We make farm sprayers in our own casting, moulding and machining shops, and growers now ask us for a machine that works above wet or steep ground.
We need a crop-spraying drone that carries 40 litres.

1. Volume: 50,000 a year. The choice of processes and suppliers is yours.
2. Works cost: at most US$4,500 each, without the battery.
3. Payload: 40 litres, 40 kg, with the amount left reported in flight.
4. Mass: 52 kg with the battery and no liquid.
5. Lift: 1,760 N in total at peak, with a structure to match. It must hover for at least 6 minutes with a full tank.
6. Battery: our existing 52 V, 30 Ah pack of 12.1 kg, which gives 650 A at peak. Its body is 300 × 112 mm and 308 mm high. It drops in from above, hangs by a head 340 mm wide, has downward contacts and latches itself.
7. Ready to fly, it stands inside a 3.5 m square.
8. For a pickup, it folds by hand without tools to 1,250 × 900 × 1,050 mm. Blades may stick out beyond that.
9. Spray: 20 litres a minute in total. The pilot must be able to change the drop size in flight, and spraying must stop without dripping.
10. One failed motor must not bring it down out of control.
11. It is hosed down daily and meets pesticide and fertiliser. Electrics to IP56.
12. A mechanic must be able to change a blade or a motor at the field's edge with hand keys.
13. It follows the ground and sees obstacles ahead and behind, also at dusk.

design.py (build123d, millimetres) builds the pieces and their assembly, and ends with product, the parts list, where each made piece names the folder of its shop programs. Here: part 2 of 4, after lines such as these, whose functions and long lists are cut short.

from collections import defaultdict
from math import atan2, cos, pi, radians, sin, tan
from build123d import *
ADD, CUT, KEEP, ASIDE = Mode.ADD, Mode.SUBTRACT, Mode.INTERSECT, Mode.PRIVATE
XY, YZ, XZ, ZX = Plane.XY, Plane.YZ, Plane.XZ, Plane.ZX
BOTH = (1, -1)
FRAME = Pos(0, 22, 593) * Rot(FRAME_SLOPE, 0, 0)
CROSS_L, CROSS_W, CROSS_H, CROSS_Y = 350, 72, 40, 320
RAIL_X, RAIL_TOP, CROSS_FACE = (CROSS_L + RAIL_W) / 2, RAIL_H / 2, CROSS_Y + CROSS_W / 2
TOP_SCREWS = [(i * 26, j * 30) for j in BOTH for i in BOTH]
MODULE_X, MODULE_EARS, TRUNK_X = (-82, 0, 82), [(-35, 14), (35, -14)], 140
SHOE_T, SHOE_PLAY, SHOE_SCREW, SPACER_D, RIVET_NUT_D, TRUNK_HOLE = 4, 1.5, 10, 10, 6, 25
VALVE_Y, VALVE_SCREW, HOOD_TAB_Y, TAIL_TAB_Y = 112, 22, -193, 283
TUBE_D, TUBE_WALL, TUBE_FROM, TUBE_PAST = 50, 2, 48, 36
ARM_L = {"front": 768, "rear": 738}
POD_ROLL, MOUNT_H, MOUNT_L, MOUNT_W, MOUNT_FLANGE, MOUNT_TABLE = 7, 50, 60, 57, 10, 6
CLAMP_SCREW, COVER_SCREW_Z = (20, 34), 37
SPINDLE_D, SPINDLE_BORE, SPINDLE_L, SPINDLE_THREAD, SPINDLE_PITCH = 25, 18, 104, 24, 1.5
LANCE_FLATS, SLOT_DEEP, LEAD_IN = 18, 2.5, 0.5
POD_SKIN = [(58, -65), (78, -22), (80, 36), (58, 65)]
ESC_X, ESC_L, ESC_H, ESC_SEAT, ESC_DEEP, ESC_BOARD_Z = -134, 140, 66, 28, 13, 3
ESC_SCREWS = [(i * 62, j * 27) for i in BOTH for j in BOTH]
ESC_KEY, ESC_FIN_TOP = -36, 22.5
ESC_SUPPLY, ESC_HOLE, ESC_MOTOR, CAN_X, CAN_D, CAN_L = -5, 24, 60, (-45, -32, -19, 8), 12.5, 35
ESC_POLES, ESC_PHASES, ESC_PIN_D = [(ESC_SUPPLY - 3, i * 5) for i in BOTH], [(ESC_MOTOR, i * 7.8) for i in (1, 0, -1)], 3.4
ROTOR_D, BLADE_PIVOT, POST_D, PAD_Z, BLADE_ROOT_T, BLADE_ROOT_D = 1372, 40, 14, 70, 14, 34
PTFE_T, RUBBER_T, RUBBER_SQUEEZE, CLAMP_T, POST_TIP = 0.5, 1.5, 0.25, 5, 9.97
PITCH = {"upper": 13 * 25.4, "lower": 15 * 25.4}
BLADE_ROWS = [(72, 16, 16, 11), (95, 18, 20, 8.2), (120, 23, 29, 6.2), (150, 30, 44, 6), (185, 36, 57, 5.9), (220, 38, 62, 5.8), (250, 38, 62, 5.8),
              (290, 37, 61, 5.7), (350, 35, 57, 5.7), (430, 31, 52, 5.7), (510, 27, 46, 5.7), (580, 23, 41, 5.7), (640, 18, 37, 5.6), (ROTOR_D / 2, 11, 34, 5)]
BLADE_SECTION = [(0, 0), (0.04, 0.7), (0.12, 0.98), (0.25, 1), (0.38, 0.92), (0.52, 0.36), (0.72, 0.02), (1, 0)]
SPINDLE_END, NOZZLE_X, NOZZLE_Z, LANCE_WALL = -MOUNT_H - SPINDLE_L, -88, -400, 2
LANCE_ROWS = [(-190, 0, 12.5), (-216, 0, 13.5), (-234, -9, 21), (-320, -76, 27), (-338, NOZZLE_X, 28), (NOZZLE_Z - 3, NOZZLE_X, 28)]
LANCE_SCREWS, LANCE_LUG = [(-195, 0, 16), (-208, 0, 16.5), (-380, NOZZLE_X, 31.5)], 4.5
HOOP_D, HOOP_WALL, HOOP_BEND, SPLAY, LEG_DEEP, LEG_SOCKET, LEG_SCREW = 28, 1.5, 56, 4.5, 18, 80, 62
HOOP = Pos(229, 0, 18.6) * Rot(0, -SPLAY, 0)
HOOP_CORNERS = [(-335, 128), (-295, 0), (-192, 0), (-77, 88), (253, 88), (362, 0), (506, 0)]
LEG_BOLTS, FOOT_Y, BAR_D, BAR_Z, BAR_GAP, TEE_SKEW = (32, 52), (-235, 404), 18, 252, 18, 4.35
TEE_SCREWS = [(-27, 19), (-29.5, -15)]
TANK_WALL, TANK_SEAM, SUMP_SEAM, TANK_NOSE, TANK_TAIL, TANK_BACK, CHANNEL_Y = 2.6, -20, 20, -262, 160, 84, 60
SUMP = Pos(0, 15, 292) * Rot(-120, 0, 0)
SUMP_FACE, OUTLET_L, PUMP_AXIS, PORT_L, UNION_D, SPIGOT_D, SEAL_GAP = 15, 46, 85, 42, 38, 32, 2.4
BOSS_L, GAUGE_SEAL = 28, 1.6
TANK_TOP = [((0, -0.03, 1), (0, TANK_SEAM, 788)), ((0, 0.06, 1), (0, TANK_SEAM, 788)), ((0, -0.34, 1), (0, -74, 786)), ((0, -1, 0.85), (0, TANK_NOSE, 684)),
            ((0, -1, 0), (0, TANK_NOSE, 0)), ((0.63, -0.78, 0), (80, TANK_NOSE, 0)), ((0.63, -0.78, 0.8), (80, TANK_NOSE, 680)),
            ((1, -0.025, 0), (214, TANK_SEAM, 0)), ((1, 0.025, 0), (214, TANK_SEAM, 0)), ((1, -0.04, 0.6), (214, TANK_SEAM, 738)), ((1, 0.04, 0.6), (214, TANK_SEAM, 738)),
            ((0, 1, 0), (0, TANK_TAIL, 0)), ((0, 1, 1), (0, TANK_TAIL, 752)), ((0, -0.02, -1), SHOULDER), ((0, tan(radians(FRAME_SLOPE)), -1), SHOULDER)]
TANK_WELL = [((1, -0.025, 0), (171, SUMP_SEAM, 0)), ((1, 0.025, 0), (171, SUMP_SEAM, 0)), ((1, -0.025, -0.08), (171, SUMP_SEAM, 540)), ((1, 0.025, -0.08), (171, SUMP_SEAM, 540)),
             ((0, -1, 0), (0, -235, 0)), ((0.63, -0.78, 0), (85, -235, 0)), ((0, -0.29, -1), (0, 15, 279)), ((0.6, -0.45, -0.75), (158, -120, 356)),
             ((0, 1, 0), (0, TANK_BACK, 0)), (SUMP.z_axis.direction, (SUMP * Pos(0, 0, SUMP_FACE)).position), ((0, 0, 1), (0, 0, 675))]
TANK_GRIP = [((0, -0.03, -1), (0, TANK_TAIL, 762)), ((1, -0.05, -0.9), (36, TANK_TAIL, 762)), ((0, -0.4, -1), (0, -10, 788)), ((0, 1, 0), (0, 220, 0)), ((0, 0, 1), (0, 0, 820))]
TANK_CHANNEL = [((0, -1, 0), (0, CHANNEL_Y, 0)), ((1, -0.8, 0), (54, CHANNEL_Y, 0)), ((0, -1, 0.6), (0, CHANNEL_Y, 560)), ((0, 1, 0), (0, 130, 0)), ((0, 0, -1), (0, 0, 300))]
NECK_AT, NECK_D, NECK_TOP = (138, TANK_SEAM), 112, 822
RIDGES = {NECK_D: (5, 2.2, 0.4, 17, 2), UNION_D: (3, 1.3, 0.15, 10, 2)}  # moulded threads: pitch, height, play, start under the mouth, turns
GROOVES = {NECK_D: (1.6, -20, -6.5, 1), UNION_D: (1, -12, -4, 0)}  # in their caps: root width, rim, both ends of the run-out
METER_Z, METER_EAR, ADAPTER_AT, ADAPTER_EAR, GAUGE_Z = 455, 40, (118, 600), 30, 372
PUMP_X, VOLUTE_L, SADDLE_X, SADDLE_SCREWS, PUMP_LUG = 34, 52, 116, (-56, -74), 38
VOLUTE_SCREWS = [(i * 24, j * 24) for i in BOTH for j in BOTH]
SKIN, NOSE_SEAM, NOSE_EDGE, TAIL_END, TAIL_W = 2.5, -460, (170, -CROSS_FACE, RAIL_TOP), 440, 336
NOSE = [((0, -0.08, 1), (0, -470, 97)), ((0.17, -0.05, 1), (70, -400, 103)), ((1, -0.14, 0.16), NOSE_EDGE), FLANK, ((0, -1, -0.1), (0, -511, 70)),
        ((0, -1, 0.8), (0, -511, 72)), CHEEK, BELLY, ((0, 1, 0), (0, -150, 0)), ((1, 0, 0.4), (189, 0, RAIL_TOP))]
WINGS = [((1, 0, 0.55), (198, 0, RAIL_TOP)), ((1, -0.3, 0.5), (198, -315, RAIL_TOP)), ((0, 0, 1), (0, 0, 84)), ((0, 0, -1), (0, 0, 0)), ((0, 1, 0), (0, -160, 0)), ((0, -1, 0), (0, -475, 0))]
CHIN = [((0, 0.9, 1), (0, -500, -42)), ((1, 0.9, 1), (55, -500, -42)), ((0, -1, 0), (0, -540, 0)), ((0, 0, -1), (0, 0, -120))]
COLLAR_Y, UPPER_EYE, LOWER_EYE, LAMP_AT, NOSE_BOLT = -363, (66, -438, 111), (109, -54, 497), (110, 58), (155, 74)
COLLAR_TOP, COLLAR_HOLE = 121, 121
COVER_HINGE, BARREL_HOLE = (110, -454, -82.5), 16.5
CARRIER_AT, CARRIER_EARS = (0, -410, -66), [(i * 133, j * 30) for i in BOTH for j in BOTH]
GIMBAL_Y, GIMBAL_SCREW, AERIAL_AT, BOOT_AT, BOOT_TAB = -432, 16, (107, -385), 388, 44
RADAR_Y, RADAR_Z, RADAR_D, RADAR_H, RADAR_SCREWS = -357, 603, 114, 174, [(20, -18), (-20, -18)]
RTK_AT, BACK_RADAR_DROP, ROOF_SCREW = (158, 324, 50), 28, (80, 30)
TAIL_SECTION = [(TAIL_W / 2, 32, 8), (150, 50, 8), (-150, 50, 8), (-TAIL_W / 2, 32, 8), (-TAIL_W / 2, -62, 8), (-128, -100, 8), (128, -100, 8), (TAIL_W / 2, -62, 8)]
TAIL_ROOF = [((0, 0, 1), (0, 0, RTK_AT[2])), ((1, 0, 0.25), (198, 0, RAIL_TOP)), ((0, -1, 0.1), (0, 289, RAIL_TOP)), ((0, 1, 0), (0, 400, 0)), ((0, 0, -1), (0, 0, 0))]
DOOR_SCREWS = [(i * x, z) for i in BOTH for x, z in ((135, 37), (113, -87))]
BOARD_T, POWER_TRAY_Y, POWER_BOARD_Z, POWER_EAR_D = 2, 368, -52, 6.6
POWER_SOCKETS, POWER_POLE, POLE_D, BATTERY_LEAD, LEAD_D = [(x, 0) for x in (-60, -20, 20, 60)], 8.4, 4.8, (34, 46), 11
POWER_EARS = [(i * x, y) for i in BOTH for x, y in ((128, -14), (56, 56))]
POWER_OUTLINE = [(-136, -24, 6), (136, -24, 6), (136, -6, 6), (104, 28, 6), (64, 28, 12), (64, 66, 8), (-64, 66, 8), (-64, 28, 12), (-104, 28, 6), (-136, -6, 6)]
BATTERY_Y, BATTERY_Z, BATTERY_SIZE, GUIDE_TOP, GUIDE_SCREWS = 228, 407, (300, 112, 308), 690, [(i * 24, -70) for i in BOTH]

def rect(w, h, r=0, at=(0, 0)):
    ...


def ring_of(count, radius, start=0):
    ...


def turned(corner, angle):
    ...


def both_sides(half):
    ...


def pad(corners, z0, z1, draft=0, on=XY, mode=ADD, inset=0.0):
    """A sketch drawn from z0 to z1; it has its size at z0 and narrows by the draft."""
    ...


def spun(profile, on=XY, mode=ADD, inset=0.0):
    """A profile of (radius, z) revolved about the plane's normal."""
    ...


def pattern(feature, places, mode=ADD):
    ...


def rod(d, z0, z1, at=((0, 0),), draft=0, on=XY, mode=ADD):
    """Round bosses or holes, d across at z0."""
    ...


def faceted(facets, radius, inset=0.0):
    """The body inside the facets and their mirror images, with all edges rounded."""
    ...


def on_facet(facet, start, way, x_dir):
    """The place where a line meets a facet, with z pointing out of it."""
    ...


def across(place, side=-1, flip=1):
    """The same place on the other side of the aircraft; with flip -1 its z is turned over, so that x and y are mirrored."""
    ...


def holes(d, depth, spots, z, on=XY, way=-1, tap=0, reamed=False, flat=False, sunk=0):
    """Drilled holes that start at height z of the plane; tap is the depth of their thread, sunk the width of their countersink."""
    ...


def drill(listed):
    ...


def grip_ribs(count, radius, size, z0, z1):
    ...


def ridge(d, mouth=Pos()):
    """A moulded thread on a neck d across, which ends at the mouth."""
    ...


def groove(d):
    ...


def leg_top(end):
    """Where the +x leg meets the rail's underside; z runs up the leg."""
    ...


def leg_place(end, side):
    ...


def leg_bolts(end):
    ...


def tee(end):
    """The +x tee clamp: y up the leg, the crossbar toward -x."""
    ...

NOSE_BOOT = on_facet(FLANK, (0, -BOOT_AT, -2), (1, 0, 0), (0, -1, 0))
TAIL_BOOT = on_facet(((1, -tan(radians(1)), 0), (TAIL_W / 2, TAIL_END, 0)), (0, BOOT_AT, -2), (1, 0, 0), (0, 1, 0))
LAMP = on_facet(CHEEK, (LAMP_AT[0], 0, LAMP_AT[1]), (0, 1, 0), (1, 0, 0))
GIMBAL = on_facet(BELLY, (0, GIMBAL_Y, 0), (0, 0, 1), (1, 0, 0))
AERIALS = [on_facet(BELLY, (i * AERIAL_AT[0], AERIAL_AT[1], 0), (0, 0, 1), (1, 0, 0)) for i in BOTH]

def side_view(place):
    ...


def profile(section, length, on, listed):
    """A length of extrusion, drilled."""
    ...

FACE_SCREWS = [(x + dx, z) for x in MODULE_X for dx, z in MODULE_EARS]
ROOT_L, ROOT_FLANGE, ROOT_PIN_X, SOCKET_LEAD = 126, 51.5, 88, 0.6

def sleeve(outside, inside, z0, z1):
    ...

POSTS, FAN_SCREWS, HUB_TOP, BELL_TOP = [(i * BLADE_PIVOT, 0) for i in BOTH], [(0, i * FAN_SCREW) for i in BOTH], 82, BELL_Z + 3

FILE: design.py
CLAMP = [(0, 30, 28), (56, 12.5, 16), (56, -12.5, 16), (0, -30, 28), (-56, -12.5, 16), (-56, 12.5, 16)]
CLAMP_EYE, CLAMP_HOLE = 38, 10
CLAMP_HOLES = holes(CLAMP_HOLE, CLAMP_T + 3, POSTS, CLAMP_T, reamed=True)


def make_blade_clamp():
    with BuildPart() as clamp:
        pad(CLAMP, 0, CLAMP_T)
        rod(CLAMP_EYE, -1, CLAMP_T + 1, mode=CUT)
        drill(CLAMP_HOLES)
    return clamp.part


WASHER_D, WASHER_BORE = BLADE_ROOT_D - 2, POST_D + 0.4


def make_ptfe_washer():
    return sleeve(WASHER_D, WASHER_BORE, 0, PTFE_T)


def make_rubber_washer():
    return sleeve(WASHER_D, WASHER_BORE, 0, RUBBER_T)


def blade_stations(level, hand):
    """For each row: x, and the points (y, middle, half thickness) from the leading to the trailing edge."""
    stations = []
    for radius, ahead, behind, thick in BLADE_ROWS:
        blend = min((radius - BLADE_ROWS[0][0]) / 130, 1)
        slope, points = blend ** 1.5 * PITCH[level] / (2 * pi * radius), []
        for f, full in BLADE_SECTION:
            y, land = ahead - f * (ahead + behind), 0.5 + 3 * (1 - blend) ** 3
            points.append((hand * y, y * slope + blend * 0.14 * (ahead + behind) * f * (1 - f), land + (thick / 2 - land) * full))
        stations.append((radius - BLADE_PIVOT, points))
    return stations


def blade(level, hand):
    sections, r = [], BLADE_ROOT_D / 2
    for x, points in blade_stations(level, hand):
        top, under = ([Vector(x, y, z + i * half) for y, z, half in points] for i in BOTH)
        steps = [abs(p[0] - points[0][0]) / abs(points[-1][0] - points[0][0]) for p in points]
        sections.append(Face(Wire([Edge.make_spline(top, parameters=steps), Edge.make_line(top[-1], under[-1]), Edge.make_spline(under, parameters=steps), Edge.make_line(under[0], top[0])])))
    with BuildPart() as wing:
        loft(sections)
        for i in BOTH:
            pad([(34, r, 1), (-r, r, r - 1), (-r, -r, r - 1), (34, -r, 1)], 0, i * BLADE_ROOT_T / 2, 1)
        # Narrow slots along the load core the root from both sides, and the shank underneath
        for i in BOTH:
            for y, start in ((3.8, 8.5), (11.2, 1.5)):
                for j in BOTH:
                    pad(rect(31.5 - start, 2.6, 0.8, ((31.5 + start) / 2, j * y)), i * 8, i * 0.9, 1.5, mode=CUT)
            # The groove rounds only the back of the eye, so that the ribs run unbroken from the eye into the blade
            add(spun([(10.8, i * 8), (11, i * 1.5), (12.8, i * 1.5), (13, i * 8)], mode=ASIDE) & pad(rect(r, 2 * r, at=(3 - r / 2, 0)), -r, r, mode=ASIDE), mode=CUT)
            rod(POST_D + 0.2, 0, i * 8, draft=-0.6, mode=CUT)
        for y, length, fan in ((12, 62, 5), (6, 62, 4), (0, 50, 3.5), (-6, 34, 2.5), (-11.5, 18, 0)):
            pad(rect(length, 1.6, 0.7, (length / 2, 0)), 0, -12, -4, Plane(Pos(33.3, hand * y, 1.3 - abs(y - 6) / 9) * Rot(0, 0, hand * fan) * Rot(0, 1.8 - y / 10, 0)), CUT)
    return wing.part


def make_upper_blade_ccw():
    return blade("upper", 1)


def make_upper_blade_cw():
    return blade("upper", -1)


def make_lower_blade_ccw():
    return blade("lower", 1)


def make_lower_blade_cw():
    return blade("lower", -1)


CAP_THREAD = holes(SPINDLE_THREAD, 10.5, [(0, 0)], -8, way=1, tap=8.2, flat=True)


def make_spindle_cap(raw=False):
    """Its thread is tapped"""
    with BuildPart() as cap:
        spun([(0, 2.5), (10.9, 2.5), (11.1, -8), (14.2, -8), (14.4, 2.5), (20, 2.5), (20.2, -8), (22.4, -8), (22.2, 4.7, 2), (0, 4.7)])
        if not raw:
            drill(CAP_THREAD)
    return cap.part


def pod_skin(inset=0.0, past=0.0):
    rim = [(r - inset * (1.2 if abs(z) > 60 else 1), z, 12)[:2 if abs(z) > 60 else 3] for r, z in POD_SKIN]
    ends = [[(0, rim[k][1] + i * past), (rim[k][0], rim[k][1] + i * past)][:2 if past else 1] for k, i in ((0, -1), (-1, 1))]
    return ends[0] + rim + ends[1][::-1]


POD_WINDOW = rect(104, ESC_H + 4, 5)
POD_WELLS = [(0, j * COVER_SCREW_Z) for j in BOTH]


def pod_cover(side):
    with BuildPart() as cover:
        spun(pod_skin())
        spun(pod_skin(2, 1), mode=CUT)
        for well in rod(10.5, -side * MOUNT_W / 2, -side * 90, POD_WELLS, -1.2, XZ, ASIDE):
            add(well & spun(pod_skin(1), mode=ASIDE))
        rod(7, -side * (MOUNT_W / 2 + 2), -side * 90, POD_WELLS, -1.2, XZ, CUT)
        rod(3.4, 0, -side * 50, POD_WELLS, on=XZ, mode=CUT)
        pad(POD_WINDOW, -40, -100, on=YZ, mode=CUT)
        pad(rect(300, 300), 0, side * 100, on=XZ, mode=CUT)
    return cover.part


def make_pod_cover_a():
    return pod_cover(1)


def make_pod_cover_b():
    return pod_cover(-1)


ESC_SECTION = (rect(2 * ESC_SEAT, ESC_H, 1),
               [rect(TUBE_D + 0.3, TUBE_D + 0.3, TUBE_D / 2 + 0.14), *([(i * c[0], j * c[1], c[2]) for c in [(4, 26.5, 0.6), (4, 31.5, 0.6), (20.5, 31.5, 0.6), (20.5, 23, 0.6), (26.5, 23, 0.6), (26.5, 7, 0.5), (20.3, 18.3, 20), (11, 25, 20)]] for i in BOTH for j in BOTH)])
ESC_BRACKET_HOLES = [*(h for i in BOTH for h in holes(3, 10, ESC_SCREWS, i * ESC_SEAT, XZ, -i, 9)), *holes(ESC_HOLE, 2 * ESC_SEAT + 1, [(ESC_SUPPLY, 0)], ESC_SEAT, XZ),
                     *(h for i in BOTH for h in holes(4, 12, [(ESC_KEY, 0)], i * ESC_H / 2, way=-i, tap=10))]


def make_controller_bracket():
    return profile(ESC_SECTION, ESC_L, YZ, ESC_BRACKET_HOLES)


ESC_BOARD, ESC_NOTCH, LENS_X = rect(130, 43, 2), rect(12, 27, at=(ESC_L / 2, 0)), -62
FINS, FIN_PITCH, NOTCH_TOP, CAN_ROOM, PLUG_ROOM = 18, 5.4, 15.5, rect(68, 42, 3, (-18.3, 0)), rect(15, 34, 3, (58.5, 0))
HEAT_PAD, HEAT_PAD_T = rect(27, 37, 1, (32, 0)), 0.5
ESC_ROOM = both_sides([(56, -31, 1.5), (56, -22.3, 3), (67.5, -22.3, 1.5), (67.5, 22.3, 1.5), (56, 22.3, 3), (56, 31, 1.5)])


def make_controller_case():
    with BuildPart() as case:
        pad(rect(ESC_L, ESC_H, 5), 0, ESC_DEEP, 1.5)
        pattern(pad(rect(2.3, ESC_H - 2), ESC_DEEP - 1, ESC_FIN_TOP, 2.5, mode=ASIDE), [Pos(FIN_PITCH * k - 49, 0) for k in range(FINS)])
        pad(rect(21.4, 40, 4, (58.7, 0)), ESC_DEEP - 1, ESC_DEEP + 8, 8)
        pad(CAN_ROOM, ESC_DEEP - 1, ESC_DEEP + 6.7, 3, inset=-1.7)
        rod(9, ESC_DEEP - 1, ESC_DEEP + 2, ESC_SCREWS[:2], 3)
        rod(10, ESC_DEEP - 1, ESC_DEEP + 1.5, [(32, 19 * j) for j in (1, 0, -1)], 3)
        pad(ESC_ROOM, -1, ESC_DEEP - 2, 2.5, mode=CUT)
        # Room for the capacitors and the motor's socket, and a land that takes the transistors' heat
        pad(CAN_ROOM, ESC_DEEP - 3, ESC_DEEP + 5, 3, mode=CUT)
        pad(PLUG_ROOM, ESC_DEEP - 3, ESC_DEEP + 6, 8, mode=CUT)
        pad(HEAT_PAD, ESC_BOARD_Z + BOARD_T + HEAT_PAD_T, ESC_DEEP - 1.5, -3)
        pad(ESC_NOTCH, -1, NOTCH_TOP, 2, mode=CUT)
        pad(rect(7, 28, 2, (LENS_X, 0)), 0, ESC_DEEP + 1, mode=CUT)
        rod(4.2, -1, ESC_DEEP + 3, ESC_SCREWS, 1.5, mode=CUT)
        pattern(pad(rect(3, 12), ESC_DEEP - 1, ESC_BOARD_Z + BOARD_T, 3, mode=ASIDE), [Pos(x, i * 25.5) for i in BOTH for x in (-54.2, 22, 48)])
    return case.part


def make_lamp_lens():
    with BuildPart() as lens:
        pad(rect(15, ESC_H - 2, 5), 0, 2, 1)
        pad(rect(14, 44, 4), 1, 10, 5)
        pad(rect(10, 40, 2.5), -1, 8, 5, mode=CUT)
        rod(3.4, -1, 3, [(0, y) for _, y in ESC_SCREWS[:2]], mode=CUT)
    return lens.part


def circuit_board(corners, screws=(), d=3.2):
    """The bare board."""
    with BuildPart() as board:
        pad(corners, 0, BOARD_T)
        rod(d, -1, 3, screws, mode=CUT)
    return board.part


def make_controller_board():
    return circuit_board(ESC_BOARD, ESC_POLES + ESC_PHASES, ESC_PIN_D)


# Lances

ADAPTER = [(8.5, 15), (8.95, 14), (8.95, SLOT_DEEP - 0.2), (11, SLOT_DEEP - 0.2), (11, -3), (8.95, -3), (8.95, -42), (8.2, -42), (8.2, -46), (8.95, -46), (8.95, -58)]
ADAPTER_BORE, PEG_Z = 14.5, -51
PEG_HOLE = holes(4, 19, [(0, PEG_Z)], 9, XZ)


def make_lance_adapter():
    """The flats on its collar lie in the spindle's slot"""
    with BuildPart() as adapter:
        spun([(ADAPTER_BORE / 2, ADAPTER[0][1]), *ADAPTER, (ADAPTER_BORE / 2, ADAPTER[-1][1])])
        for j in BOTH:
            pad(rect(30, 10, at=(0, j * (LANCE_FLATS / 2 + 5))), 0, SLOT_DEEP, mode=CUT)
        drill(PEG_HOLE)
    return adapter.part


THUMB_TOP = 10
THUMB_THREAD = holes(SPINDLE_THREAD, THUMB_TOP + 3, [(0, 0)], THUMB_TOP, tap=THUMB_TOP + 0.7, flat=True)


def make_thumb_nut(raw=False):
    """Its thread is tapped"""
    with BuildPart() as nut:
        spun([(0, THUMB_TOP), (15, THUMB_TOP), (14.4, -32), (0, -32)])
        grip_ribs(12, 14.8, (3.6, 3.2), THUMB_TOP, -28)
        spun([(0, THUMB_TOP + 1), (11.1, THUMB_TOP + 1), (10.9, -3), (9.15, -3), (9.15, -6), (11.6, -6), (12.1, -33), (0, -33)], mode=CUT)
        if not raw:
            drill(THUMB_THREAD)
    return nut.part


LANCE_SPOTS = [(x + reach * i, z) for z, x, reach in LANCE_SCREWS for i in BOTH]
LANCE_COLLAR = [(0, -30), (8.95, -30), (8.95, -42.2), (8.2, -42.2), (8.2, -45.8), (8.95, -45.8), (8.95, -58), (0, -58)]
LANCE_HEAD = [(0, 12), (24.5, 12), (24.5, 4.05), (25.8, 4.05), (25.8, 0), (18.6, -0.3), (18.6, -6), (0, -6)]
NOZZLE = Plane((NOZZLE_X, 0, NOZZLE_Z))


def lance_body(inset, mode):
    rows = [(z, x, r - inset) for z, x, r in LANCE_ROWS]
    if inset:
        rows = [(SPINDLE_END - 56, 0, 8.5), *rows[1:-1], (NOZZLE_Z + 9, *rows[-1][1:]), (NOZZLE_Z + 7, NOZZLE_X, 24)]
    return loft([Face(Wire.make_circle(r, Plane((x, 0, z), (0, -1, 0), (0, 0, 1)))) for z, x, r in rows], ruled=True, mode=mode)


def lance_shell(side):
    top, foot = LANCE_ROWS[0][0], LANCE_ROWS[-1][0]
    with BuildPart() as shell:
        lance_body(0, ADD)
        for z, x, reach in LANCE_SCREWS:
            pad(rect(2 * reach + 7, 5.9, 2.85, (x, z)), 1, -9 if side < 0 else -LANCE_LUG, 1, XZ)
        pad([(0, top - 0.1), (40, top - 1), (40, foot + 1), (0, foot + 0.1)], -150, 50, on=YZ, mode=KEEP)
        lance_body(LANCE_WALL, CUT)
        # The collar's rib and peg lie in the adapter's groove and cross hole; the head takes the motor's flange and keys it
        spun(LANCE_COLLAR, XY.offset(SPINDLE_END), CUT)
        spun(LANCE_HEAD, NOZZLE, CUT)
        pad(rect(3, 3.2, at=(0, 24.8)), -0.8, 5, on=NOZZLE)
        rod(2.4 if side < 0 else 3.3, 1, -10, LANCE_SPOTS, 0.6, XZ, CUT)
        rod(3.9, -10, -7.3, [(0, SPINDLE_END + PEG_Z)], 1, XZ)
        if side < 0:
            mirror(shell.part, XZ, mode=Mode.REPLACE)
    return shell.part


def make_lance_shell_a():
    return lance_shell(1)


def make_lance_shell_b():
    return lance_shell(-1)


NOZZLE_BARB, NOZZLE_INLET, NOZZLE_MOTOR_L = 19, 50, 40  # the inlet holds a check valve below the hose's nut


def make_atomizer_motor():
    with BuildPart() as motor:
        spun([(3.1, -6), (12.5, -6), (17, -2), (17, 0), (25.7, 0), (25.7, 4), (12, 4), (12, NOZZLE_MOTOR_L), (0, NOZZLE_MOTOR_L), (0, 34), (3.1, 34)])
        rod(9, 3, 13, [(NOZZLE_BARB, 0)])
        rod(13, 13, NOZZLE_INLET, [(NOZZLE_BARB, 0)])
        rod(6, -1, NOZZLE_INLET + 1, [(NOZZLE_BARB, 0)], mode=CUT)
        pad(rect(14, 8, at=(15, 0)), 0.8, 3.2, mode=CUT)
        rod(9, -1.5, 0.8, [(NOZZLE_BARB, 0)])
        rod(60, -3, 0, [(47.5, 0)], mode=CUT)
        rod(6, -7, 3.2, [(8.5, 0)], mode=CUT)
        for j in BOTH:
            pad(rect(3.2, 6, at=(0, j * 26)), -1, 5, mode=CUT)
    return motor.part


def flatted(d, flat, z0, z1, mode=ADD):
    add(rod(d, z0, z1, mode=ASIDE)[0] & pad(rect(2 * d, 2 * d, at=(flat - d, 0)), z0, z1, mode=ASIDE), mode=mode)


def make_atomizer_shaft():
    with BuildPart() as shaft:
        spun([(0, 33.9), (3.05, 33.9), (3.05, -6.2), (4.8, -6.2), (4.8, -8), (0, -8)])
        flatted(6, 2.4, -8, -16.8)
        rod(3, -17, -8, mode=CUT)
    return shaft.part


def make_upper_disc():
    with BuildPart() as disc:
        spun([(14, -5), (15.8, -5), (16, -8), (36, -9), (36, -11), (14, -10)])
        rod(10, -8, -11)
        for k in range(3):
            pad([turned(c, 120 * k) for c in rect(11, 2, at=(9.5, 0))], -8, -10)
        flatted(6.1, 2.45, -7, -12, CUT)
    return disc.part


def make_lower_disc():
    with BuildPart() as disc:
        spun([(0, -11), (5, -11), (5.2, -15), (42, -15), (42, -17), (0, -17)])
        grip_ribs(12, 26, (18, 1.4), -15.5, -11.2)
        grip_ribs(24, 39.5, (3, 1.6), -15.5, -10)
        flatted(6.1, 2.45, -10, -18, CUT)
    return disc.part


def make_disc_cover():
    with BuildPart() as cover:
        spun([(12, 0), (10.5, -7, 1.5), (1.7, -7), (1.7, -6), (1.8, 0), (4.2, 0), (4.3, -5), (8.8, -5), (10, 0)])
    return cover.part


# Landing gear

def hoop_path():
    ends = [side_view(HOOP.inverse() * leg_top(end) * Pos(0, 0, -LEG_DEEP)) for end in ARM_L]
    return [Vector(0, y, z) for y, z in (ends[0], *HOOP_CORNERS, ends[1])]


HOOP_HOLES = holes(4.5, HOOP_D + 1, [*(side_view(HOOP.inverse() * leg_top(end) * Pos(0, 0, -LEG_SCREW)) for end in ARM_L), *((y, 0) for y in FOOT_Y)], HOOP_D / 2, YZ)


def make_landing_hoop():
    points = hoop_path()
    with BuildPart() as hoop:
        with BuildLine() as path:
            FilletPolyline(*points, radius=HOOP_BEND)
        with BuildSketch(Plane(points[0], (1, 0, 0), points[1] - points[0])):
            Circle(HOOP_D / 2)
            Circle(HOOP_D / 2 - HOOP_WALL, mode=CUT)
        sweep(path=path.wire())
        drill(HOOP_HOLES)
    return hoop.part


LEG_FLANGE, LEG_HALF, LEG_NECK = 5, 19.5, -14.5


def rail_underside(end, side=1):
    """As the leg bracket sees it."""
    return Plane(leg_place(end, side).inverse() * FRAME * Pos(side * RAIL_X, 0, -RAIL_TOP))


def leg_holes(end, side=1):
    return [*holes(5.5, LEG_FLANGE + 1, [(0, y) for y in leg_bolts(end)], 0, rail_underside(end, side)), *holes(4.5, 2 * LEG_HALF + 1, [(0, -LEG_SCREW)], LEG_HALF, YZ)]


def leg_gusset(end, side):
    """Where the gusset stands under the rail, which way it points, and the room under and between its cheeks."""
    way, under = 1 if end == "front" else -1, rail_underside(end, side)
    x = side * (RAIL_X - leg_top(end).position.X) * leg_place(end, side).x_axis.direction.X
    slope = [(16, -LEG_SOCKET), (66, 4 if end == "front" else -12), (120, 4 if end == "front" else -12), (120, -LEG_SOCKET)]
    pocket = pad(rect(15, 60, 2, (x, way * 49.8)), 30, -LEG_SOCKET - 1, -0.6, mode=ASIDE) - pad(rect(300, 900), -LEG_FLANGE, 80, on=under, mode=ASIDE)
    pocket += pad(rect(16.1, 10, at=(x, way * 20)), LEG_NECK, -LEG_SOCKET - 1, -0.6, mode=ASIDE)
    return x, way, pocket + pad(slope, -60, 60, on=Plane((0, 0, 0), (0, way, 0), (way, 0, 0)), mode=ASIDE)


def leg_bracket(end, side, raw):
    x, way, hollow = leg_gusset(end, side)
    with BuildPart() as bracket:
        for z, start in ((30, -9), (-LEG_SOCKET + 8, 0)):
            pad(rect(22.4, 62 - start, 2, (x, way * (62 + start) / 2)), LEG_NECK, z, 0.7)
        pad(rect(300, 900), 0, 80, on=rail_underside(end, side), mode=CUT)
        add(hollow, mode=CUT)
        pad(rect(13, 21, 2, (x, way * 5.5)), LEG_NECK + 1, 30, -1.5, mode=CUT)
        rod(2 * LEG_HALF, LEG_NECK, -LEG_SOCKET, draft=1)
        pad(rect(14, 4, at=(0, way * (1.9 - LEG_HALF))), LEG_NECK, LEG_NECK - 3, 1)  # gate land
        rod(25.4, -LEG_DEEP, -LEG_SOCKET - 1, draft=-0.9, mode=CUT)
        if not raw:
            rod(HOOP_D + 0.2, -LEG_SOCKET - 1, -LEG_DEEP, mode=CUT)
            rod(HOOP_D + 0.2 + 2 * SOCKET_LEAD, -LEG_SOCKET, 2 - LEG_SOCKET, draft=45, mode=CUT)
            drill(leg_holes(end, side))
    return bracket.part


def make_leg_bracket_1(raw=False):
    return leg_bracket("front", -1, raw)


def make_leg_bracket_2(raw=False):
    return leg_bracket("front", 1, raw)


def make_leg_bracket_3(raw=False):
    return leg_bracket("rear", 1, raw)


def make_leg_bracket_4(raw=False):
    return leg_bracket("rear", -1, raw)


BAR_WALL, BACK_RADAR_X = 1.5, 50
BAR_HOLE = holes(4.2, BAR_D + 1, [(0, BACK_RADAR_X)], BAR_D / 2, YZ)


def bar_length(end):
    return 2 * round(tee(end).position.X - BAR_GAP)


def make_front_crossbar():
    return sleeve(BAR_D, BAR_D - 2 * BAR_WALL, -bar_length("front") / 2, bar_length("front") / 2)


def make_rear_crossbar():
    tube = sleeve(BAR_D, BAR_D - 2 * BAR_WALL, -bar_length("rear") / 2, bar_length("rear") / 2)
    with BuildPart() as bar:
        add(tube)
        drill(BAR_HOLE)
    return bar.part


TEE_BAR = Plane(Rot(0, 0, -TEE_SKEW) * YZ.location)


def tee_half(side):
    with BuildPart() as half:
        rod(HOOP_D + 6, -28, 28, on=XZ)
        rod(BAR_D + 6, -5, -54, on=TEE_BAR)
        pad([(-12, 27.5), (-31, 26, 4), (-52, 15, 2), (-53.5, -7, 2), (-34, -22, 4), (-12, -27.5)], 0, side * 3.3, 1)
        rod(8.5, 0, side * (4 if side > 0 else 10), TEE_SCREWS, 1)
        pad([(25, 28), (-51.5, 28), (-55.8, -28), (25, -28)], 0, side * 20, 1.5, mode=KEEP, inset=0.2)
        rod(HOOP_D, -30, 30, on=XZ, mode=CUT)
        rod(BAR_D + 0.1, 0, -60, on=TEE_BAR, mode=CUT)
        rod(4.1 if side > 0 else 2.9, side * 11, -side, TEE_SCREWS, 0.6, mode=CUT)
        pad(rect(200, 200), side * 0.3, -side * 30, mode=CUT)
    return half.part


def make_tee_clamp_a():
    return tee_half(1)


def make_tee_clamp_b():
    return tee_half(-1)


FOOT_HALF, FOOT_MOUTH = 17, both_sides([(HOOP_D / 2, 0), (HOOP_D / 2 + 0.15, 7)])
FOOT_HOLES = holes(4.5, 2 * FOOT_HALF + 1, [(0, 0)], FOOT_HALF, YZ)


def make_foot(raw=False):
    with BuildPart() as foot:
        pad(both_sides([(8, -18, 2), (FOOT_HALF - 0.15, -7.5, 4), (FOOT_HALF + 0.1, 6)]), -22, 22, on=XZ)
        pad(rect(60, 40), 6, -20, 2, mode=KEEP)
        rod(HOOP_D, -30, 30, on=XZ, mode=CUT)
        pad(FOOT_MOUTH, -30, 30, on=XZ, mode=CUT)
        if not raw:
            drill(FOOT_HOLES)
    return foot.part


HANGER_L = 40
HANGER_SECTION = (both_sides([(12, 12, 7), (12, -12, 7), (2.5, -12, 2), (2.5, 4 - BACK_RADAR_DROP, 2), (26, 4 - BACK_RADAR_DROP), (26, -BACK_RADAR_DROP)]), [rect(BAR_D + 0.2, BAR_D + 0.2, BAR_D / 2 + 0.09)])
HANGER_SCREWS = [(0, i * 20) for i in BOTH]
HANGER_HOLES = [*holes(4.5, 5, HANGER_SCREWS, -BACK_RADAR_DROP, way=1), *holes(4.2, 25, [(0, 0)], 12, XZ)]


def make_radar_hanger():
    return profile(HANGER_SECTION, HANGER_L, YZ, HANGER_HOLES)


# Tank and pumps

SADDLE_SPOTS = [(i * SADDLE_X, y) for i in BOTH for y in SADDLE_SCREWS]
METER_SPOTS, ADAPTER_SPOTS = [(i * METER_EAR, METER_Z) for i in BOTH], [(ADAPTER_AT[0] + i * ADAPTER_EAR, ADAPTER_AT[1]) for i in BOTH]
TANK_HOLES = [*holes(8, 6, SADDLE_SPOTS, SUMP_FACE, Plane(SUMP)), *holes(8, 6, METER_SPOTS, -CHANNEL_Y, XZ, 1),
              *holes(8, 6, ADAPTER_SPOTS, -TANK_BACK, XZ, 1), *holes(16.5, 6, [(0, GAUGE_Z)], -CHANNEL_Y, XZ, 1)]
OUTLET_HOLE = holes(28, 7, [(0, 0)], BOSS_L, Plane(SUMP))
LEVEL_MARKS = range(659, 712, 13)  # 32 to 40 litres
TANK_GROOVES = [((-112, 492), (-80, 402)), ((-20, 508), (-22, 392)), ((52, 492), (22, 392))]


def blended(body, other, radius):
    both = body + other
    return both.fillet(radius, new_edges(body, other, combined=both))


def tank_body(inset, neck_top):
    r, stub = NECK_D / 2, UNION_D / 2 - inset
    with BuildPart() as tank:
        outlet = spun([(0, -stub), (stub, -stub, stub - 1), (stub, BOSS_L - inset), (0, BOSS_L - inset)], Plane(SUMP * Rot(0, 0, -90)), ASIDE)
        well = blended(faceted(TANK_WELL, 12, inset), outlet, 4 + inset)
        add(blended(well, faceted(TANK_TOP, 9, inset), 5 + inset))
        add([faceted(TANK_CHANNEL, 10, -inset), faceted(TANK_GRIP, 8, -inset)], mode=CUT)
        for i in BOTH:
            for groove in TANK_GROOVES:
                a, b = (Vector(i * (171 - 0.025 * abs(y - SUMP_SEAM) - 0.08 * (540 - z) + 27), y, z) for y, z in groove)
                cove, length = 30 + inset, (b - a).length
                spun([(0, -cove), (cove, -cove, cove - 1), (cove, length + cove, cove - 1), (0, length + cove)], Plane(a, (b - a).cross(Vector(i, 0, 0)).cross(b - a), b - a), CUT)
        spun([(-inset, 725), (r + 18, 725), (r + 17, 779, 8), (r, 799, 4), (r, neck_top + inset), (-inset, neck_top + inset)], Plane(Pos(*NECK_AT) * Rot(0, 0, 90)), inset=inset)
        if not inset:
            ridge(NECK_D, Pos(*NECK_AT, NECK_TOP))
            pattern(pad(rect(16, 2.6), -0.4, 0.35, 30, mode=ASIDE), [across(on_facet(TANK_TOP[7], (0, -36, z), (1, 0, 0), (0, 1, 0)), i) for z in LEVEL_MARKS for i in BOTH])
    return tank.part


def make_tank():
    outer, inner = tank_body(0, NECK_TOP), tank_body(TANK_WALL, NECK_TOP + 1)
    with BuildPart() as tank:
        add(outer)
        add(inner, mode=CUT)
        drill(TANK_HOLES + OUTLET_HOLE)
    return tank.part


STUB_BORE = [(0, BOSS_L), (14, BOSS_L), (14.1, BOSS_L + 2), (SPIGOT_D / 2 + 0.1, BOSS_L + 2), (SPIGOT_D / 2 + 0.3, OUTLET_L), (0, OUTLET_L)]

def make_outlet_stub():
    """Spin-welded over the tank's boss, because a blown thread can't leave the mould at this slant"""
    r = UNION_D / 2
    with BuildPart() as stub:
        spun([(r, BOSS_L - 3), (r + 2.4, BOSS_L - 3), (r + 2.4, BOSS_L + 1.2), (r, BOSS_L + 2), (r, OUTLET_L), *STUB_BORE[-2:0:-1], (r, BOSS_L)])
        ridge(UNION_D, Pos(0, 0, OUTLET_L))
    return stub.part


def make_filler_cap(raw=False):
    r, rim = NECK_D / 2 + RIDGES[NECK_D][2], GROOVES[NECK_D][1]
    with BuildPart() as cap:
        spun([(0, 17), (17, 17, 1), (17.5, 15), (33, 15, 2), (34, 6), (r + 4.6, 5, 3), (r + 5, -16), (r + 9.6, -17), (r + 9.7, rim), (0, rim)])
        grip_ribs(8, r + 6.5, (5.6, 4), -18, 1.5)
        grip_ribs(12, 34.5, (4.6, 3.4), 4.5, 12.6)
        spun([(0, 14), (15, 14), (15.5, 12), (30.3, 12), (31.3, 2), (r - 0.1, 2), (r + 0.15, rim - 1), (0, rim - 1)], mode=CUT)
        rod(12, 10, 18, mode=CUT)  # for the air inlet valve
        if not raw:
            groove(NECK_D)
    return cap.part


CAP_SEAL, CAP_SQUEEZE = (NECK_D + 0.4, NECK_D - 14, 2.4), 0.4


def make_cap_seal():
    return sleeve(*CAP_SEAL[:2], 0, CAP_SEAL[2])


CROSS_BORE = [(0, -48), (11.8, -48), (12.1, -26), (14.6, -23), (15.5, PORT_L + 1), (0, PORT_L + 1)]
PORTS = {side: Rot(0, 90 * side, 0) * Pos(0, 0, PORT_L) for side in (1, 0, -1)}
CROSS_PORT = [(0, 0), (13.3, 0), (13.7, 26), (SPIGOT_D / 2, 28.5), (SPIGOT_D / 2 + 0.2, PORT_L + 1), (0, PORT_L + 1)]


def make_outlet_cross():
    r = UNION_D / 2
    with BuildPart() as cross:
        spun([(0, -47), (SPIGOT_D / 2 - 0.1, -47), (SPIGOT_D / 2 - 0.1, -28), (r - 1, -24), (r - 1, 26), (r, 27), (r, PORT_L), (0, PORT_L)])
        spun([(0, -PORT_L), (r, -PORT_L), (r, -27), (r - 2, -24), (r - 2, 24), (r, 27), (r, PORT_L), (0, PORT_L)], YZ)
        spun(CROSS_BORE, mode=CUT)
        for i in BOTH:
            spun([(r, i * z) for r, z in CROSS_PORT], YZ, CUT)
        for mouth in PORTS.values():
            ridge(UNION_D, mouth)
    return cross.part


def hand_nut(eye, raw):
    r, rim = UNION_D / 2 + RIDGES[UNION_D][2], GROOVES[UNION_D][1]
    with BuildPart() as nut:
        spun([(0, rim), (r + 4.2, rim), (r + 3.6, 5.6, 1.5), (0, 5.6)])
        grip_ribs(14, r + 4.8, (4.5, 3.5), rim, 4)
        # A union's cone crushes its O-ring into the corner between mouth and spigot; a cap presses it flat
        seal_room = [(r - 0.05, 0.8), (eye / 2, 3.75), (0, 3.75)] if eye else [(r - 0.05, SEAL_GAP), (0, SEAL_GAP)]
        spun([(0, rim - 1), (r + 0.12, rim - 1), *seal_room], mode=CUT)
        if not eye:
            pattern(pad(rect(38, 3, 1), 5, 20, 1, mode=ASIDE), [Rot(0, 0, 60 * k) for k in range(3)])  # star grip
        if not raw:
            groove(UNION_D)
        if eye:
            rod(eye, 0, 7, mode=CUT)
    return nut.part


def make_union_nut(raw=False):
    return hand_nut(SPIGOT_D + 0.4, raw)


def make_strainer_cap(raw=False):
    return hand_nut(0, raw)


def make_strainer():
    with BuildPart() as strainer:
        spun([(11.5, -23), (14.5, -23), (14.5, -20), (12, -20), (12, PORT_L + SEAL_GAP), (11.5, PORT_L + SEAL_GAP)])
        with PolarLocations(12, 12):
            Box(3, 4, 34, mode=CUT)
    return strainer.part


VOLUTE_OUT = Plane((-18, 0, 32), (1, 0, 0), (0, 1, 0))
VOLUTE_ROOM, BARB_L = [(0, -1), (12.2, -1), (12.5, 25), (25.6, 25, 1), (26, VOLUTE_L + 1), (0, VOLUTE_L + 1)], 54


def make_pump_volute():
    with BuildPart() as volute:
        spun([(0, 0), (SPIGOT_D / 2 - 0.2, 0), (SPIGOT_D / 2, 21), (28.7, 22, 2), (29, 32), (0, 32)])
        rod(58, 32, VOLUTE_L, draft=0.7)
        rod(7.6, 32, VOLUTE_L, VOLUTE_SCREWS, 0.7)
        for k in range(4):
            pad([turned(c, 45 + 90 * k) for c in rect(5, 3, at=(29.5, 0))], 32, VOLUTE_L, 0.7)
        spun([(0, 5), (6, 5), (6, 40), (4.6, 41), (4.6, 49), (5, 49.5), (4.5, BARB_L), (0, BARB_L)], VOLUTE_OUT)
        spun(VOLUTE_ROOM, mode=CUT)
        rod(7, BARB_L + 1, 5, draft=0.6, on=VOLUTE_OUT, mode=CUT)
        rod(2.4, VOLUTE_L + 1, 34.5, VOLUTE_SCREWS, 0.6, mode=CUT)
    return volute.part


def make_impeller():
    """Six open vanes, screwed on the flat of the motor's shaft"""
    with BuildPart() as impeller:
        spun([(0, 32), (5, 32), (5.3, 38), (23, 38), (23, 40.5), (0, 40.5)])
        for k in range(6):
            pad([turned(c, 60 * k) for c in rect(13, 2.2, at=(15.5, 0))], 38.5, 26.5, 1)
        flatted(6.1, 2.45, 31, 41, CUT)
    return impeller.part


PUMP_MOTOR_L = 86


def make_pump_motor():
    """Its z starts at the volute's rim; the lug points to +y."""
    lug = SADDLE_X - PUMP_X - VOLUTE_L
    with BuildPart() as motor:
        spun([(12.1, -10), (25.6, -10), (25.6, -7), (24.2, -7), (24.2, -4), (25.6, -4), (25.6, 0), (28, 0), (28, 68), (30, 68), (30, 78), (26, PUMP_MOTOR_L), (0, PUMP_MOTOR_L), (0, 24), (12.1, 24)])
        pad(rect(58, 58, 5), 0, 4)
        rod(24.2, -1, 5, mode=CUT)
        rod(3.2, -1, 5, VOLUTE_SCREWS, mode=CUT)
        pad([(-16, 20), (16, 20), (9, 44, 3), (-9, 44, 3)], 68, 82)
        pad(rect(6, 20, at=(0, PUMP_LUG - 3)), lug - 7, lug + 7)
        rod(4.6, -4, 4, [(PUMP_LUG, lug)], on=YZ, mode=CUT)
    return motor.part


def make_pump_rotor():
    with BuildPart() as rotor:
        rod(24, -11.5, 23.9)
        flatted(6, 2.4, -11.5, -19.7)
        rod(3, -20, -10.7, mode=CUT)
    return rotor.part


SADDLE_H = PUMP_AXIS - SUMP_FACE - 3


def make_pump_saddle():
    with BuildPart() as saddle:
        pad([(-82, 0), (-82, 8), (-PUMP_LUG - 8, SADDLE_H), (-PUMP_LUG + 8, SADDLE_H), (-24, 48), (-4, 40), (0, 0)], -13, 13, on=YZ)
        pad(rect(24, 200), 0, SADDLE_H + 1, 0.7, mode=KEEP)
        for y0, y1 in ((-100, -PUMP_LUG - 7), (-PUMP_LUG + 7, 20)):
            pad(rect(16.5, y1 - y0, at=(0, (y0 + y1) / 2)), 3, SADDLE_H + 1, -0.7, mode=CUT)
        rib = pad(rect(8.9, 20, at=(0, -PUMP_LUG)), SADDLE_H, SADDLE_H - 10.5, 1, mode=ASIDE)
        add(pad(rect(18, 9, 1.5, (0, -PUMP_LUG)), -1, SADDLE_H - 3, 0.7, mode=ASIDE) - rib, mode=CUT)
        rod(3.4, SADDLE_H + 1, SADDLE_H - 11, [(0, -PUMP_LUG)], 0.6, mode=CUT)
        rod(12, -1, 0.8, [(0, y) for y in SADDLE_SCREWS], mode=CUT)
        rod(4.5, -1, 4, [(0, y) for y in SADDLE_SCREWS], mode=CUT)
    return saddle.part


# Nose

HOOD_NOTCH = both_sides([(78, -274, 20), (153, -214, 6), (160, -205), (250, -205), (250, -100)])
UPPER_EYES, LOWER_EYES = ([(i * eye[0], eye[1]) for i in BOTH] for eye in (UPPER_EYE, LOWER_EYE))
NOSE_BOLTS = [(i * NOSE_BOLT[0], NOSE_BOLT[1]) for i in BOTH]
HOOD_HOLES = holes(4, 6, NOSE_BOLTS, -NOSE_SEAM, XZ)


def hood_body(inset):
    with BuildPart() as hood:
        add(faceted(NOSE, 12, inset))
        add(faceted(WINGS, 10, inset))
        spun([(0, 80), (82 - 1.2 * inset, 80), (78 - 1.2 * inset, 97), (65 - 0.6 * inset, COLLAR_TOP - inset), (0, COLLAR_TOP - inset)], Plane((0, COLLAR_Y, 0)))
        rod(26 - 1.6 * inset, UPPER_EYE[2] - inset, 85, UPPER_EYES, -14)
    return hood.part


def make_nose_hood(raw=False):
    outer, middle, inner = (hood_body(inset) for inset in (0, 1, SKIN))
    with BuildPart() as hood:
        add(outer)
        for x, z in NOSE_BOLTS:
            pad(rect(20, 11.2, 2, (x * 0.98, NOSE_SEAM)), RAIL_TOP, z + 6, 0.7)
        add(inner, mode=CUT)
        pad(rect(600, 600, at=(0, NOSE_SEAM + 300)), RAIL_TOP, 200, mode=KEEP)
        pad(HOOD_NOTCH, 0, 200, mode=CUT)
        for i in BOTH:
            add(middle & pad(rect(30, 3, at=(i * 194, HOOD_TAB_Y - 13)), RAIL_TOP, 70, 0.7, mode=ASIDE))
            pad(rect(16, 21, 2, (i * (RAIL_X + 0.5), HOOD_TAB_Y - 4)), RAIL_TOP, RAIL_TOP + SKIN)
        rod(4.5, 0, 40, [(i * RAIL_X, HOOD_TAB_Y) for i in BOTH], mode=CUT)
        rod(COLLAR_HOLE, 110, 130, [(0, COLLAR_Y)], mode=CUT)
        rod(BARREL_HOLE, 100, 130, UPPER_EYES, mode=CUT)
        if not raw:
            drill(HOOD_HOLES)
    return hood.part


def boot_holes(place):
    return [h for side in BOTH for d, x in ((25, 0), (3.4, BOOT_TAB)) for h in holes(d, 5, [(x, 0)], 0, Plane(across(place, side)))]


def hinge_holes(x):
    return [h for i in BOTH for h in holes(3.2, 5, [COVER_HINGE[1:]], i * x, YZ, -i)]


KNUCKLE_T, COVER_EAR_T = 4, 3
TUB_HOLES = [*hinge_holes(COVER_HINGE[0]), *boot_holes(NOSE_BOOT), *holes(4.5, 5, FACE_SCREWS, CROSS_FACE, XZ, 1), *holes(TRUNK_HOLE, 5, [(i * TRUNK_X, 0) for i in BOTH], CROSS_FACE, XZ, 1),
             *holes(3.4, 4, [(i * GIMBAL_SCREW, 0) for i in BOTH], 0, Plane(GIMBAL)), *(h for place in (GIMBAL, *AERIALS) for h in holes(8.1, 4, [(0, 0)], 0, Plane(place)))]
TUB_BACK = Plane((0, -CROSS_FACE, CROSS_H / 2), (1, 0, 0), (0, -1, 0.01))


def make_nose_tub(raw=False):
    posts = [(x, CARRIER_AT[1] + y) for x, y in CARRIER_EARS]
    with BuildPart() as tub:
        add(faceted(NOSE, 12))
        pad(rect(600, 600), 0, 200, on=TUB_BACK, mode=KEEP)
        add(faceted(NOSE, 12, SKIN) & pad(rect(600, 600), SKIN, 200, on=TUB_BACK, mode=ASIDE), mode=CUT)
        pad(rect(600, 600, at=(0, NOSE_SEAM + 300)), RAIL_TOP, -200, mode=KEEP)
        x, y, z = COVER_HINGE
        for i in BOTH:
            knuckle = pad([(y - 4.7, z + 7), (y - 4.5, z - 4.5, 4.4), (y + 4.5, z - 4.5, 4.4), (y + 9, z + 7)], 0, i * 150, on=YZ, mode=ASIDE)
            add(knuckle & pad(rect(KNUCKLE_T + 0.1, 40, at=(i * (x - KNUCKLE_T / 2), y)), z + 7, z - 6, 0.6, mode=ASIDE))
        rod(8, CARRIER_AT[2], -77.3, posts, -1)
        rod(2.8, CARRIER_AT[2] + 1, -75.5, posts, mode=CUT)
        if not raw:
            drill(TUB_HOLES)
    return tub.part


def cover_body(inset):
    with BuildPart() as cover:
        add(faceted(NOSE, 12, inset))
        add(faceted(CHIN, 6, -inset), mode=CUT)
        rod(30 - 1.8 * inset, LOWER_EYE[2] - inset, 470, LOWER_EYES, -8, XZ)
    return cover.part


COVER_HOLES = [*hinge_holes(COVER_HINGE[0] + COVER_EAR_T), *(h for side in BOTH for h in holes(BARREL_HOLE, 4, [(0, 0)], 0, Plane(across(LAMP, side))))]


def make_nose_cover(raw=False):
    outer, inner = cover_body(0), cover_body(SKIN)
    with BuildPart() as cover:
        add(outer)
        for x, z in NOSE_BOLTS:
            pad(rect(20, 13, 5, (x * 0.975, z)), -NOSE_SEAM, 3 - NOSE_SEAM, 1, XZ)
        add(inner, mode=CUT)
        pad(rect(600, 600), -NOSE_SEAM, 600, on=XZ, mode=KEEP)
        x, y, z = COVER_HINGE
        ear = pad([(NOSE_SEAM - 14, z + 7), (NOSE_SEAM - 4, z - 4.3, 3), (NOSE_SEAM, z - 4.5), (y + 4.3, z - 4.3, 4), (y + 4.3, z + 4.3, 4), (NOSE_SEAM, z + 4.5), (NOSE_SEAM, z + 7)], -150, 150, on=YZ, mode=ASIDE)
        add([ear & pad(rect(COVER_EAR_T, 40, at=(i * (x + COVER_EAR_T / 2 + 0.05), z)), -NOSE_SEAM, j * 20 - NOSE_SEAM, 0.6, XZ, ASIDE) for i in BOTH for j in BOTH])
        rod(BARREL_HOLE, 480, 530, LOWER_EYES, on=XZ, mode=CUT)
        rod(3.4, 455, 470, NOSE_BOLTS, on=XZ, mode=CUT)
        if not raw:
            drill(COVER_HOLES)
    return cover.part


BOOT = [((0, 0, 1), (0, 0, 27)), ((0, 0, -1), (0, 0, -30)), ((1, 0, 0.3), (38, 0, 0)), ((0, 1, 0.15), (0, 28, 0)), ((0, -1, 0.15), (0, -28, 0))]


def make_cable_boot():
    with BuildPart() as boot:
        add(faceted(BOOT, 10))
        pad(rect(20, 14, 4, (BOOT_TAB - 4, 0)), 0, 2)
        add(faceted(BOOT, 10, 2), mode=CUT)
        pad(rect(100, 100, at=(30.5, 0)), 0, 40, mode=KEEP)
        rod(3.4, -1, 3, [(BOOT_TAB, 0)], mode=CUT)
    return boot.part


# Each carrier is filled to its rim with resin, which covers the tallest part and the sockets' feet
FRONT_BOARD, CARRIER_FLOOR, CARRIER_H, TRAY_H, TRAY_LEDGE = rect(246, 66, 3), 2, 15, 13, 5


def make_board_carrier():
    with BuildPart() as carrier:
        pad(rect(252, 72, 5), 0, CARRIER_H, 1)
        for x, y in CARRIER_EARS:
            pad(rect(20, 12, 5, (x * 0.97, y)), 0, SKIN)
        pad(rect(247, 67, 3), CARRIER_FLOOR, CARRIER_H + 1, -1, mode=CUT)
        pattern(pad(rect(2, 4), 1, 6, 1, mode=ASIDE), [Pos(x, j * 32.5) for j in BOTH for x in (-118, -40, 40, 118)])
        rod(3.9, -1, 4, CARRIER_EARS, mode=CUT)
    return carrier.part


def make_distribution_board():
    return circuit_board(FRONT_BOARD)


SPRAY_BOARD = rect(56, 66, 3, (0, -8))


def potting_tray(corners, ledges):
    pad(corners, 0, TRAY_H, 1, inset=-2.5)
    pad(corners, CARRIER_FLOOR, TRAY_H + 1, -1, mode=CUT, inset=-0.4)
    rod(3, 1, TRAY_LEDGE, ledges, 1)


def make_spray_carrier():
    with BuildPart() as carrier:
        for x, y in MODULE_EARS:
            pad(rect(16, 11, 4, (x * 0.93, y)), 0, 3)
        potting_tray(SPRAY_BOARD, rect(48, 58, at=(0, -8)))
        rod(4.5, -1, 4, MODULE_EARS, mode=CUT)
    return carrier.part


def make_spray_board():
    return circuit_board(SPRAY_BOARD)


# Tail

TAIL_SCREWS = [(-x, z) for x, z in FACE_SCREWS if abs(x) > 100]
TAIL_HOLES = [*boot_holes(TAIL_BOOT), *holes(8, 5, [(-90, 400)], -100, way=1)]
POWER_POSTS, DRAINS = [(x, POWER_BOARD_Z + y) for x, y in POWER_EARS], range(-84, 85, 42)


def make_tail_housing(raw=False):
    with BuildPart() as tail:
        pad(TAIL_SECTION, -TAIL_END, -CROSS_FACE, 1, XZ)
        pad(TAIL_SECTION, -TAIL_END - 1, -CROSS_FACE - SKIN, 1, XZ, CUT, SKIN)
        rod(8.6, -TAIL_END, -CROSS_FACE - 1, DOOR_SCREWS, -0.8, XZ)
        rod(6.8, 1 - CROSS_FACE, 10 - TAIL_END, DOOR_SCREWS, 0.8, XZ, CUT)
        rod(2.4, -TAIL_END - 1, 8 - TAIL_END, DOOR_SCREWS, 0.6, XZ, CUT)
        rod(7, -POWER_TRAY_Y, -CROSS_FACE - 1, POWER_POSTS, -1, XZ)
        rod(2.3, -POWER_TRAY_Y - 1, 10 - POWER_TRAY_Y, POWER_POSTS, 0.6, XZ, CUT)
        for d, spots in ((4.5, TAIL_SCREWS), (TRUNK_HOLE + 0.4, [(i * TRUNK_X, 0) for i in BOTH]), (15, [(i * 11, 35) for i in BOTH]), (8, [(28, 35), *((i * 110, 35) for i in BOTH)])):
            rod(d, 1 - CROSS_FACE, -CROSS_FACE - SKIN - 1, spots, on=XZ, mode=CUT)
        for x in DRAINS:
            pad(rect(28, 3, 1, (x, -94.4)), 1 - CROSS_FACE, -CROSS_FACE - SKIN - 1, on=XZ, mode=CUT)
        if not raw:
            drill(TAIL_HOLES)
    return tail.part


DOOR_BULGE = both_sides([(154, 32, 18), (154, -55, 18), (124, -82, 18)])


def make_tail_door():
    with BuildPart() as door:
        pad(TAIL_SECTION, -TAIL_END, -TAIL_END - 3, 2, XZ)
        pad(DOOR_BULGE, -TAIL_END - 2, -TAIL_END - 16, 40, XZ)
        room = pad(DOOR_BULGE, -TAIL_END + 1, -TAIL_END - 16 + SKIN, 40, XZ, ASIDE, 0.8)
        add(room - [pad(rect(1.6, 200, at=(x, 0)), -TAIL_END - 15, -TAIL_END - 7, 1, XZ, ASIDE) for x in range(-100, 101, 40)], mode=CUT)
        rod(3.2, -TAIL_END + 1, -TAIL_END - 4, DOOR_SCREWS, on=XZ, mode=CUT)
    return door.part


ROOF_NOTCH, ROOF_POSTS = rect(84, 66, 6, (0, 290)), [(i * ROOF_SCREW[0], CROSS_Y + ROOF_SCREW[1]) for i in BOTH]


def make_tail_roof():
    with BuildPart() as roof:
        add(faceted(TAIL_ROOF, 6))
        for i in BOTH:
            pad(rect(15, 20, 3, (i * RAIL_X, TAIL_TAB_Y + 3)), RAIL_TOP, RAIL_TOP + SKIN)
        add(faceted(TAIL_ROOF, 6, SKIN), mode=CUT)
        pad(rect(600, 200, at=(0, CROSS_FACE - 100.2)), RAIL_TOP, 100, mode=KEEP)
        pad(ROOF_NOTCH, 0, 100, mode=CUT)
        rod(9.4, RTK_AT[2] - 1, CROSS_H / 2, ROOF_POSTS, 0.7)
        rod(5.1, CROSS_H / 2 - 1, RTK_AT[2] + 1, ROOF_POSTS, 0.6, mode=CUT)
        rod(4.5, 0, 40, [(i * RAIL_X, TAIL_TAB_Y) for i in BOTH], mode=CUT)
        rod(12.2, 40, 60, [(i * RTK_AT[0], RTK_AT[1]) for i in BOTH], mode=CUT)
    return roof.part


def make_power_carrier():
    with BuildPart() as carrier:
        potting_tray(POWER_OUTLINE, [(i * x, y) for i in BOTH for x, y in ((40, -19), (40, 19), (104, -19), (104, 16), (14, 60))])
        rod(POWER_EAR_D - 0.5, 1, TRAY_H, POWER_EARS, 0.7)
        rod(3.1, -1, TRAY_H + 1, POWER_EARS, -0.6, mode=CUT)
    return carrier.part


def make_power_board():
    bare = circuit_board(POWER_OUTLINE, POWER_EARS, POWER_EAR_D)
    with BuildPart() as board:
        add(bare)
        rod(POLE_D, -1, 3, [(x, y + j * POWER_POLE) for x, y in POWER_SOCKETS for j in BOTH], mode=CUT)
        rod(LEAD_D, -1, 3, [(i * BATTERY_LEAD[0], BATTERY_LEAD[1]) for i in BOTH], mode=CUT)
    return board.part


SOCKET_TOP, SOCKET_Y, PAWL_TIP = 703, 304, 155
SOCKET_LAND, GASKET_T, GASKET_GAP = (27, 19), 2.6, 2


def make_battery():
    w, d, h = BATTERY_SIZE
    head, plug = GUIDE_TOP - BATTERY_Z, SOCKET_TOP - BATTERY_Z
    with BuildPart() as pack:
        pad(rect(w - 4, d - 6, 8), 0, head)
        pad(rect(w - 1, d, 8), 0, 30)
        pad(rect(w - 1, d, 8), head - 40, head)
        pad(rect(w + 40, d, 10), head, h, 6)
        with Locations((0, 0, 137)), GridLocations(20, 0, 13, 1):
            Box(5, d, 214)
        pad(rect(76, 44, 5, (0, SOCKET_Y - BATTERY_Y - 9)), plug, h)
        pad(rect(4, 16, at=(0, SOCKET_Y - BATTERY_Y)), plug, plug - 10)  # the tongue with the data contacts
        for i in BOTH:
            pad(rect(3, 16, at=(i * 9, SOCKET_Y - BATTERY_Y)), plug, plug - 14)
            pad(rect(44, 70, 6, (i * 128, 0)), h, h + 5, 20)
            # Runners either side of each guide, and the pack's sprung pawls, which its handle draws in
            for j in BOTH:
                pad(rect(13, 6, at=(i * (w / 2 + 3.5), j * 41.5)), 0, head)
                pad([(i * 147, head - 34.5), (i * PAWL_TIP, head - 34.5), (i * PAWL_TIP, head - 37), (i * 147, head - 56)], j * 17, j * 31, on=XZ)
        pad(rect(156, 64, 10), h + 1, h - 14, 15, mode=CUT)
        pad(both_sides([(60, h + 16, 30), (80, h - 3), (96, h - 3), (66, h + 24, 40)]), -13, 13, on=XZ)
        rod(16, h, h + 1.5, [(92, -36)])
        rod(6, 2 - d / 2, d / 2 - 2, [(i * 134, z) for i in BOTH for z in (45, 137, 228)], on=XZ)  # screw heads of both covers
    return pack.part


def make_battery_socket():
    top = Plane(FRAME * Pos(0, CROSS_Y, CROSS_H / 2))
    with BuildPart() as socket:
        pad(rect(68, 36, 4, (0, -18)), 0, 4, on=top)
        pad(rect(38, 24, 3, (0, SOCKET_Y)), SOCKET_TOP - GASKET_GAP, SOCKET_TOP - 26)
        pad(rect(*SOCKET_LAND, 1, (0, SOCKET_Y)), SOCKET_TOP, SOCKET_TOP - 3)
        rod(5.5, -1, 5, TOP_SCREWS[2:], on=top, mode=CUT)
        pad(rect(4, 16.4, at=(0, SOCKET_Y)), SOCKET_TOP + 1, SOCKET_TOP - 12, mode=CUT)
        for i in BOTH:
            pad(rect(3, 16.4, at=(i * 9, SOCKET_Y)), SOCKET_TOP + 1, SOCKET_TOP - 16, mode=CUT)
    return socket.part


def make_socket_gasket():
    """It lies round the contacts, and the pack squeezes it by nearly a quarter"""
    with BuildPart() as gasket:
        pad(rect(38, 24, 3, (0, SOCKET_Y)), SOCKET_TOP - GASKET_GAP, SOCKET_TOP - GASKET_GAP + GASKET_T)
        pad(rect(*SOCKET_LAND, 1, (0, SOCKET_Y)), SOCKET_TOP - 10, SOCKET_TOP + 10, mode=CUT)
    return gasket.part


RADAR_BAND, BACK_RADAR_AXIS = 42, 62


def make_nose_radar_base():
    with BuildPart() as base:
        spun([(0, 0), (42, 0), (RADAR_D / 2, 10), (RADAR_D / 2, RADAR_BAND), (0, RADAR_BAND)])
        rod(5, -1, 11, RADAR_SCREWS, mode=CUT)
    return base.part


def radome(height):
    with BuildPart() as dome:
        spun([(0, RADAR_BAND), (RADAR_D / 2, RADAR_BAND), (RADAR_D / 2 - 2, height, 6), (0, height)])
    return dome.part


def make_nose_radome():
    return radome(RADAR_H)


def make_tail_radar_base():
    with BuildPart() as base:
        spun([(0, 0), (RADAR_D / 2, 0, 8), (RADAR_D / 2, RADAR_BAND), (0, RADAR_BAND)])
        pad(rect(54, 20, at=(0, BACK_RADAR_AXIS - 10)), 4, 40)
        # Cooling fins and screw heads on its end
        pattern(pad(rect(2.5, 52), 0, -4, mode=ASIDE), [Pos(7 * k, 0) for k in range(-4, 5)])
        rod(5.5, 0, -1.5, ring_of(8, 44))
        rod(4, -BACK_RADAR_AXIS - 1, 10 - BACK_RADAR_AXIS, [(y, 22) for _, y in HANGER_SCREWS], on=XZ, mode=CUT)
    return base.part


def make_tail_radome():
    return radome(150)


def make_stereo_camera():
    with BuildPart() as camera:
        spun([(0, -22), (8, -22), (8, 0), (11, 0), (10, 4), (6.5, 4), (6, 3), (3, 5, 5), (0, 5)])
    return camera.part
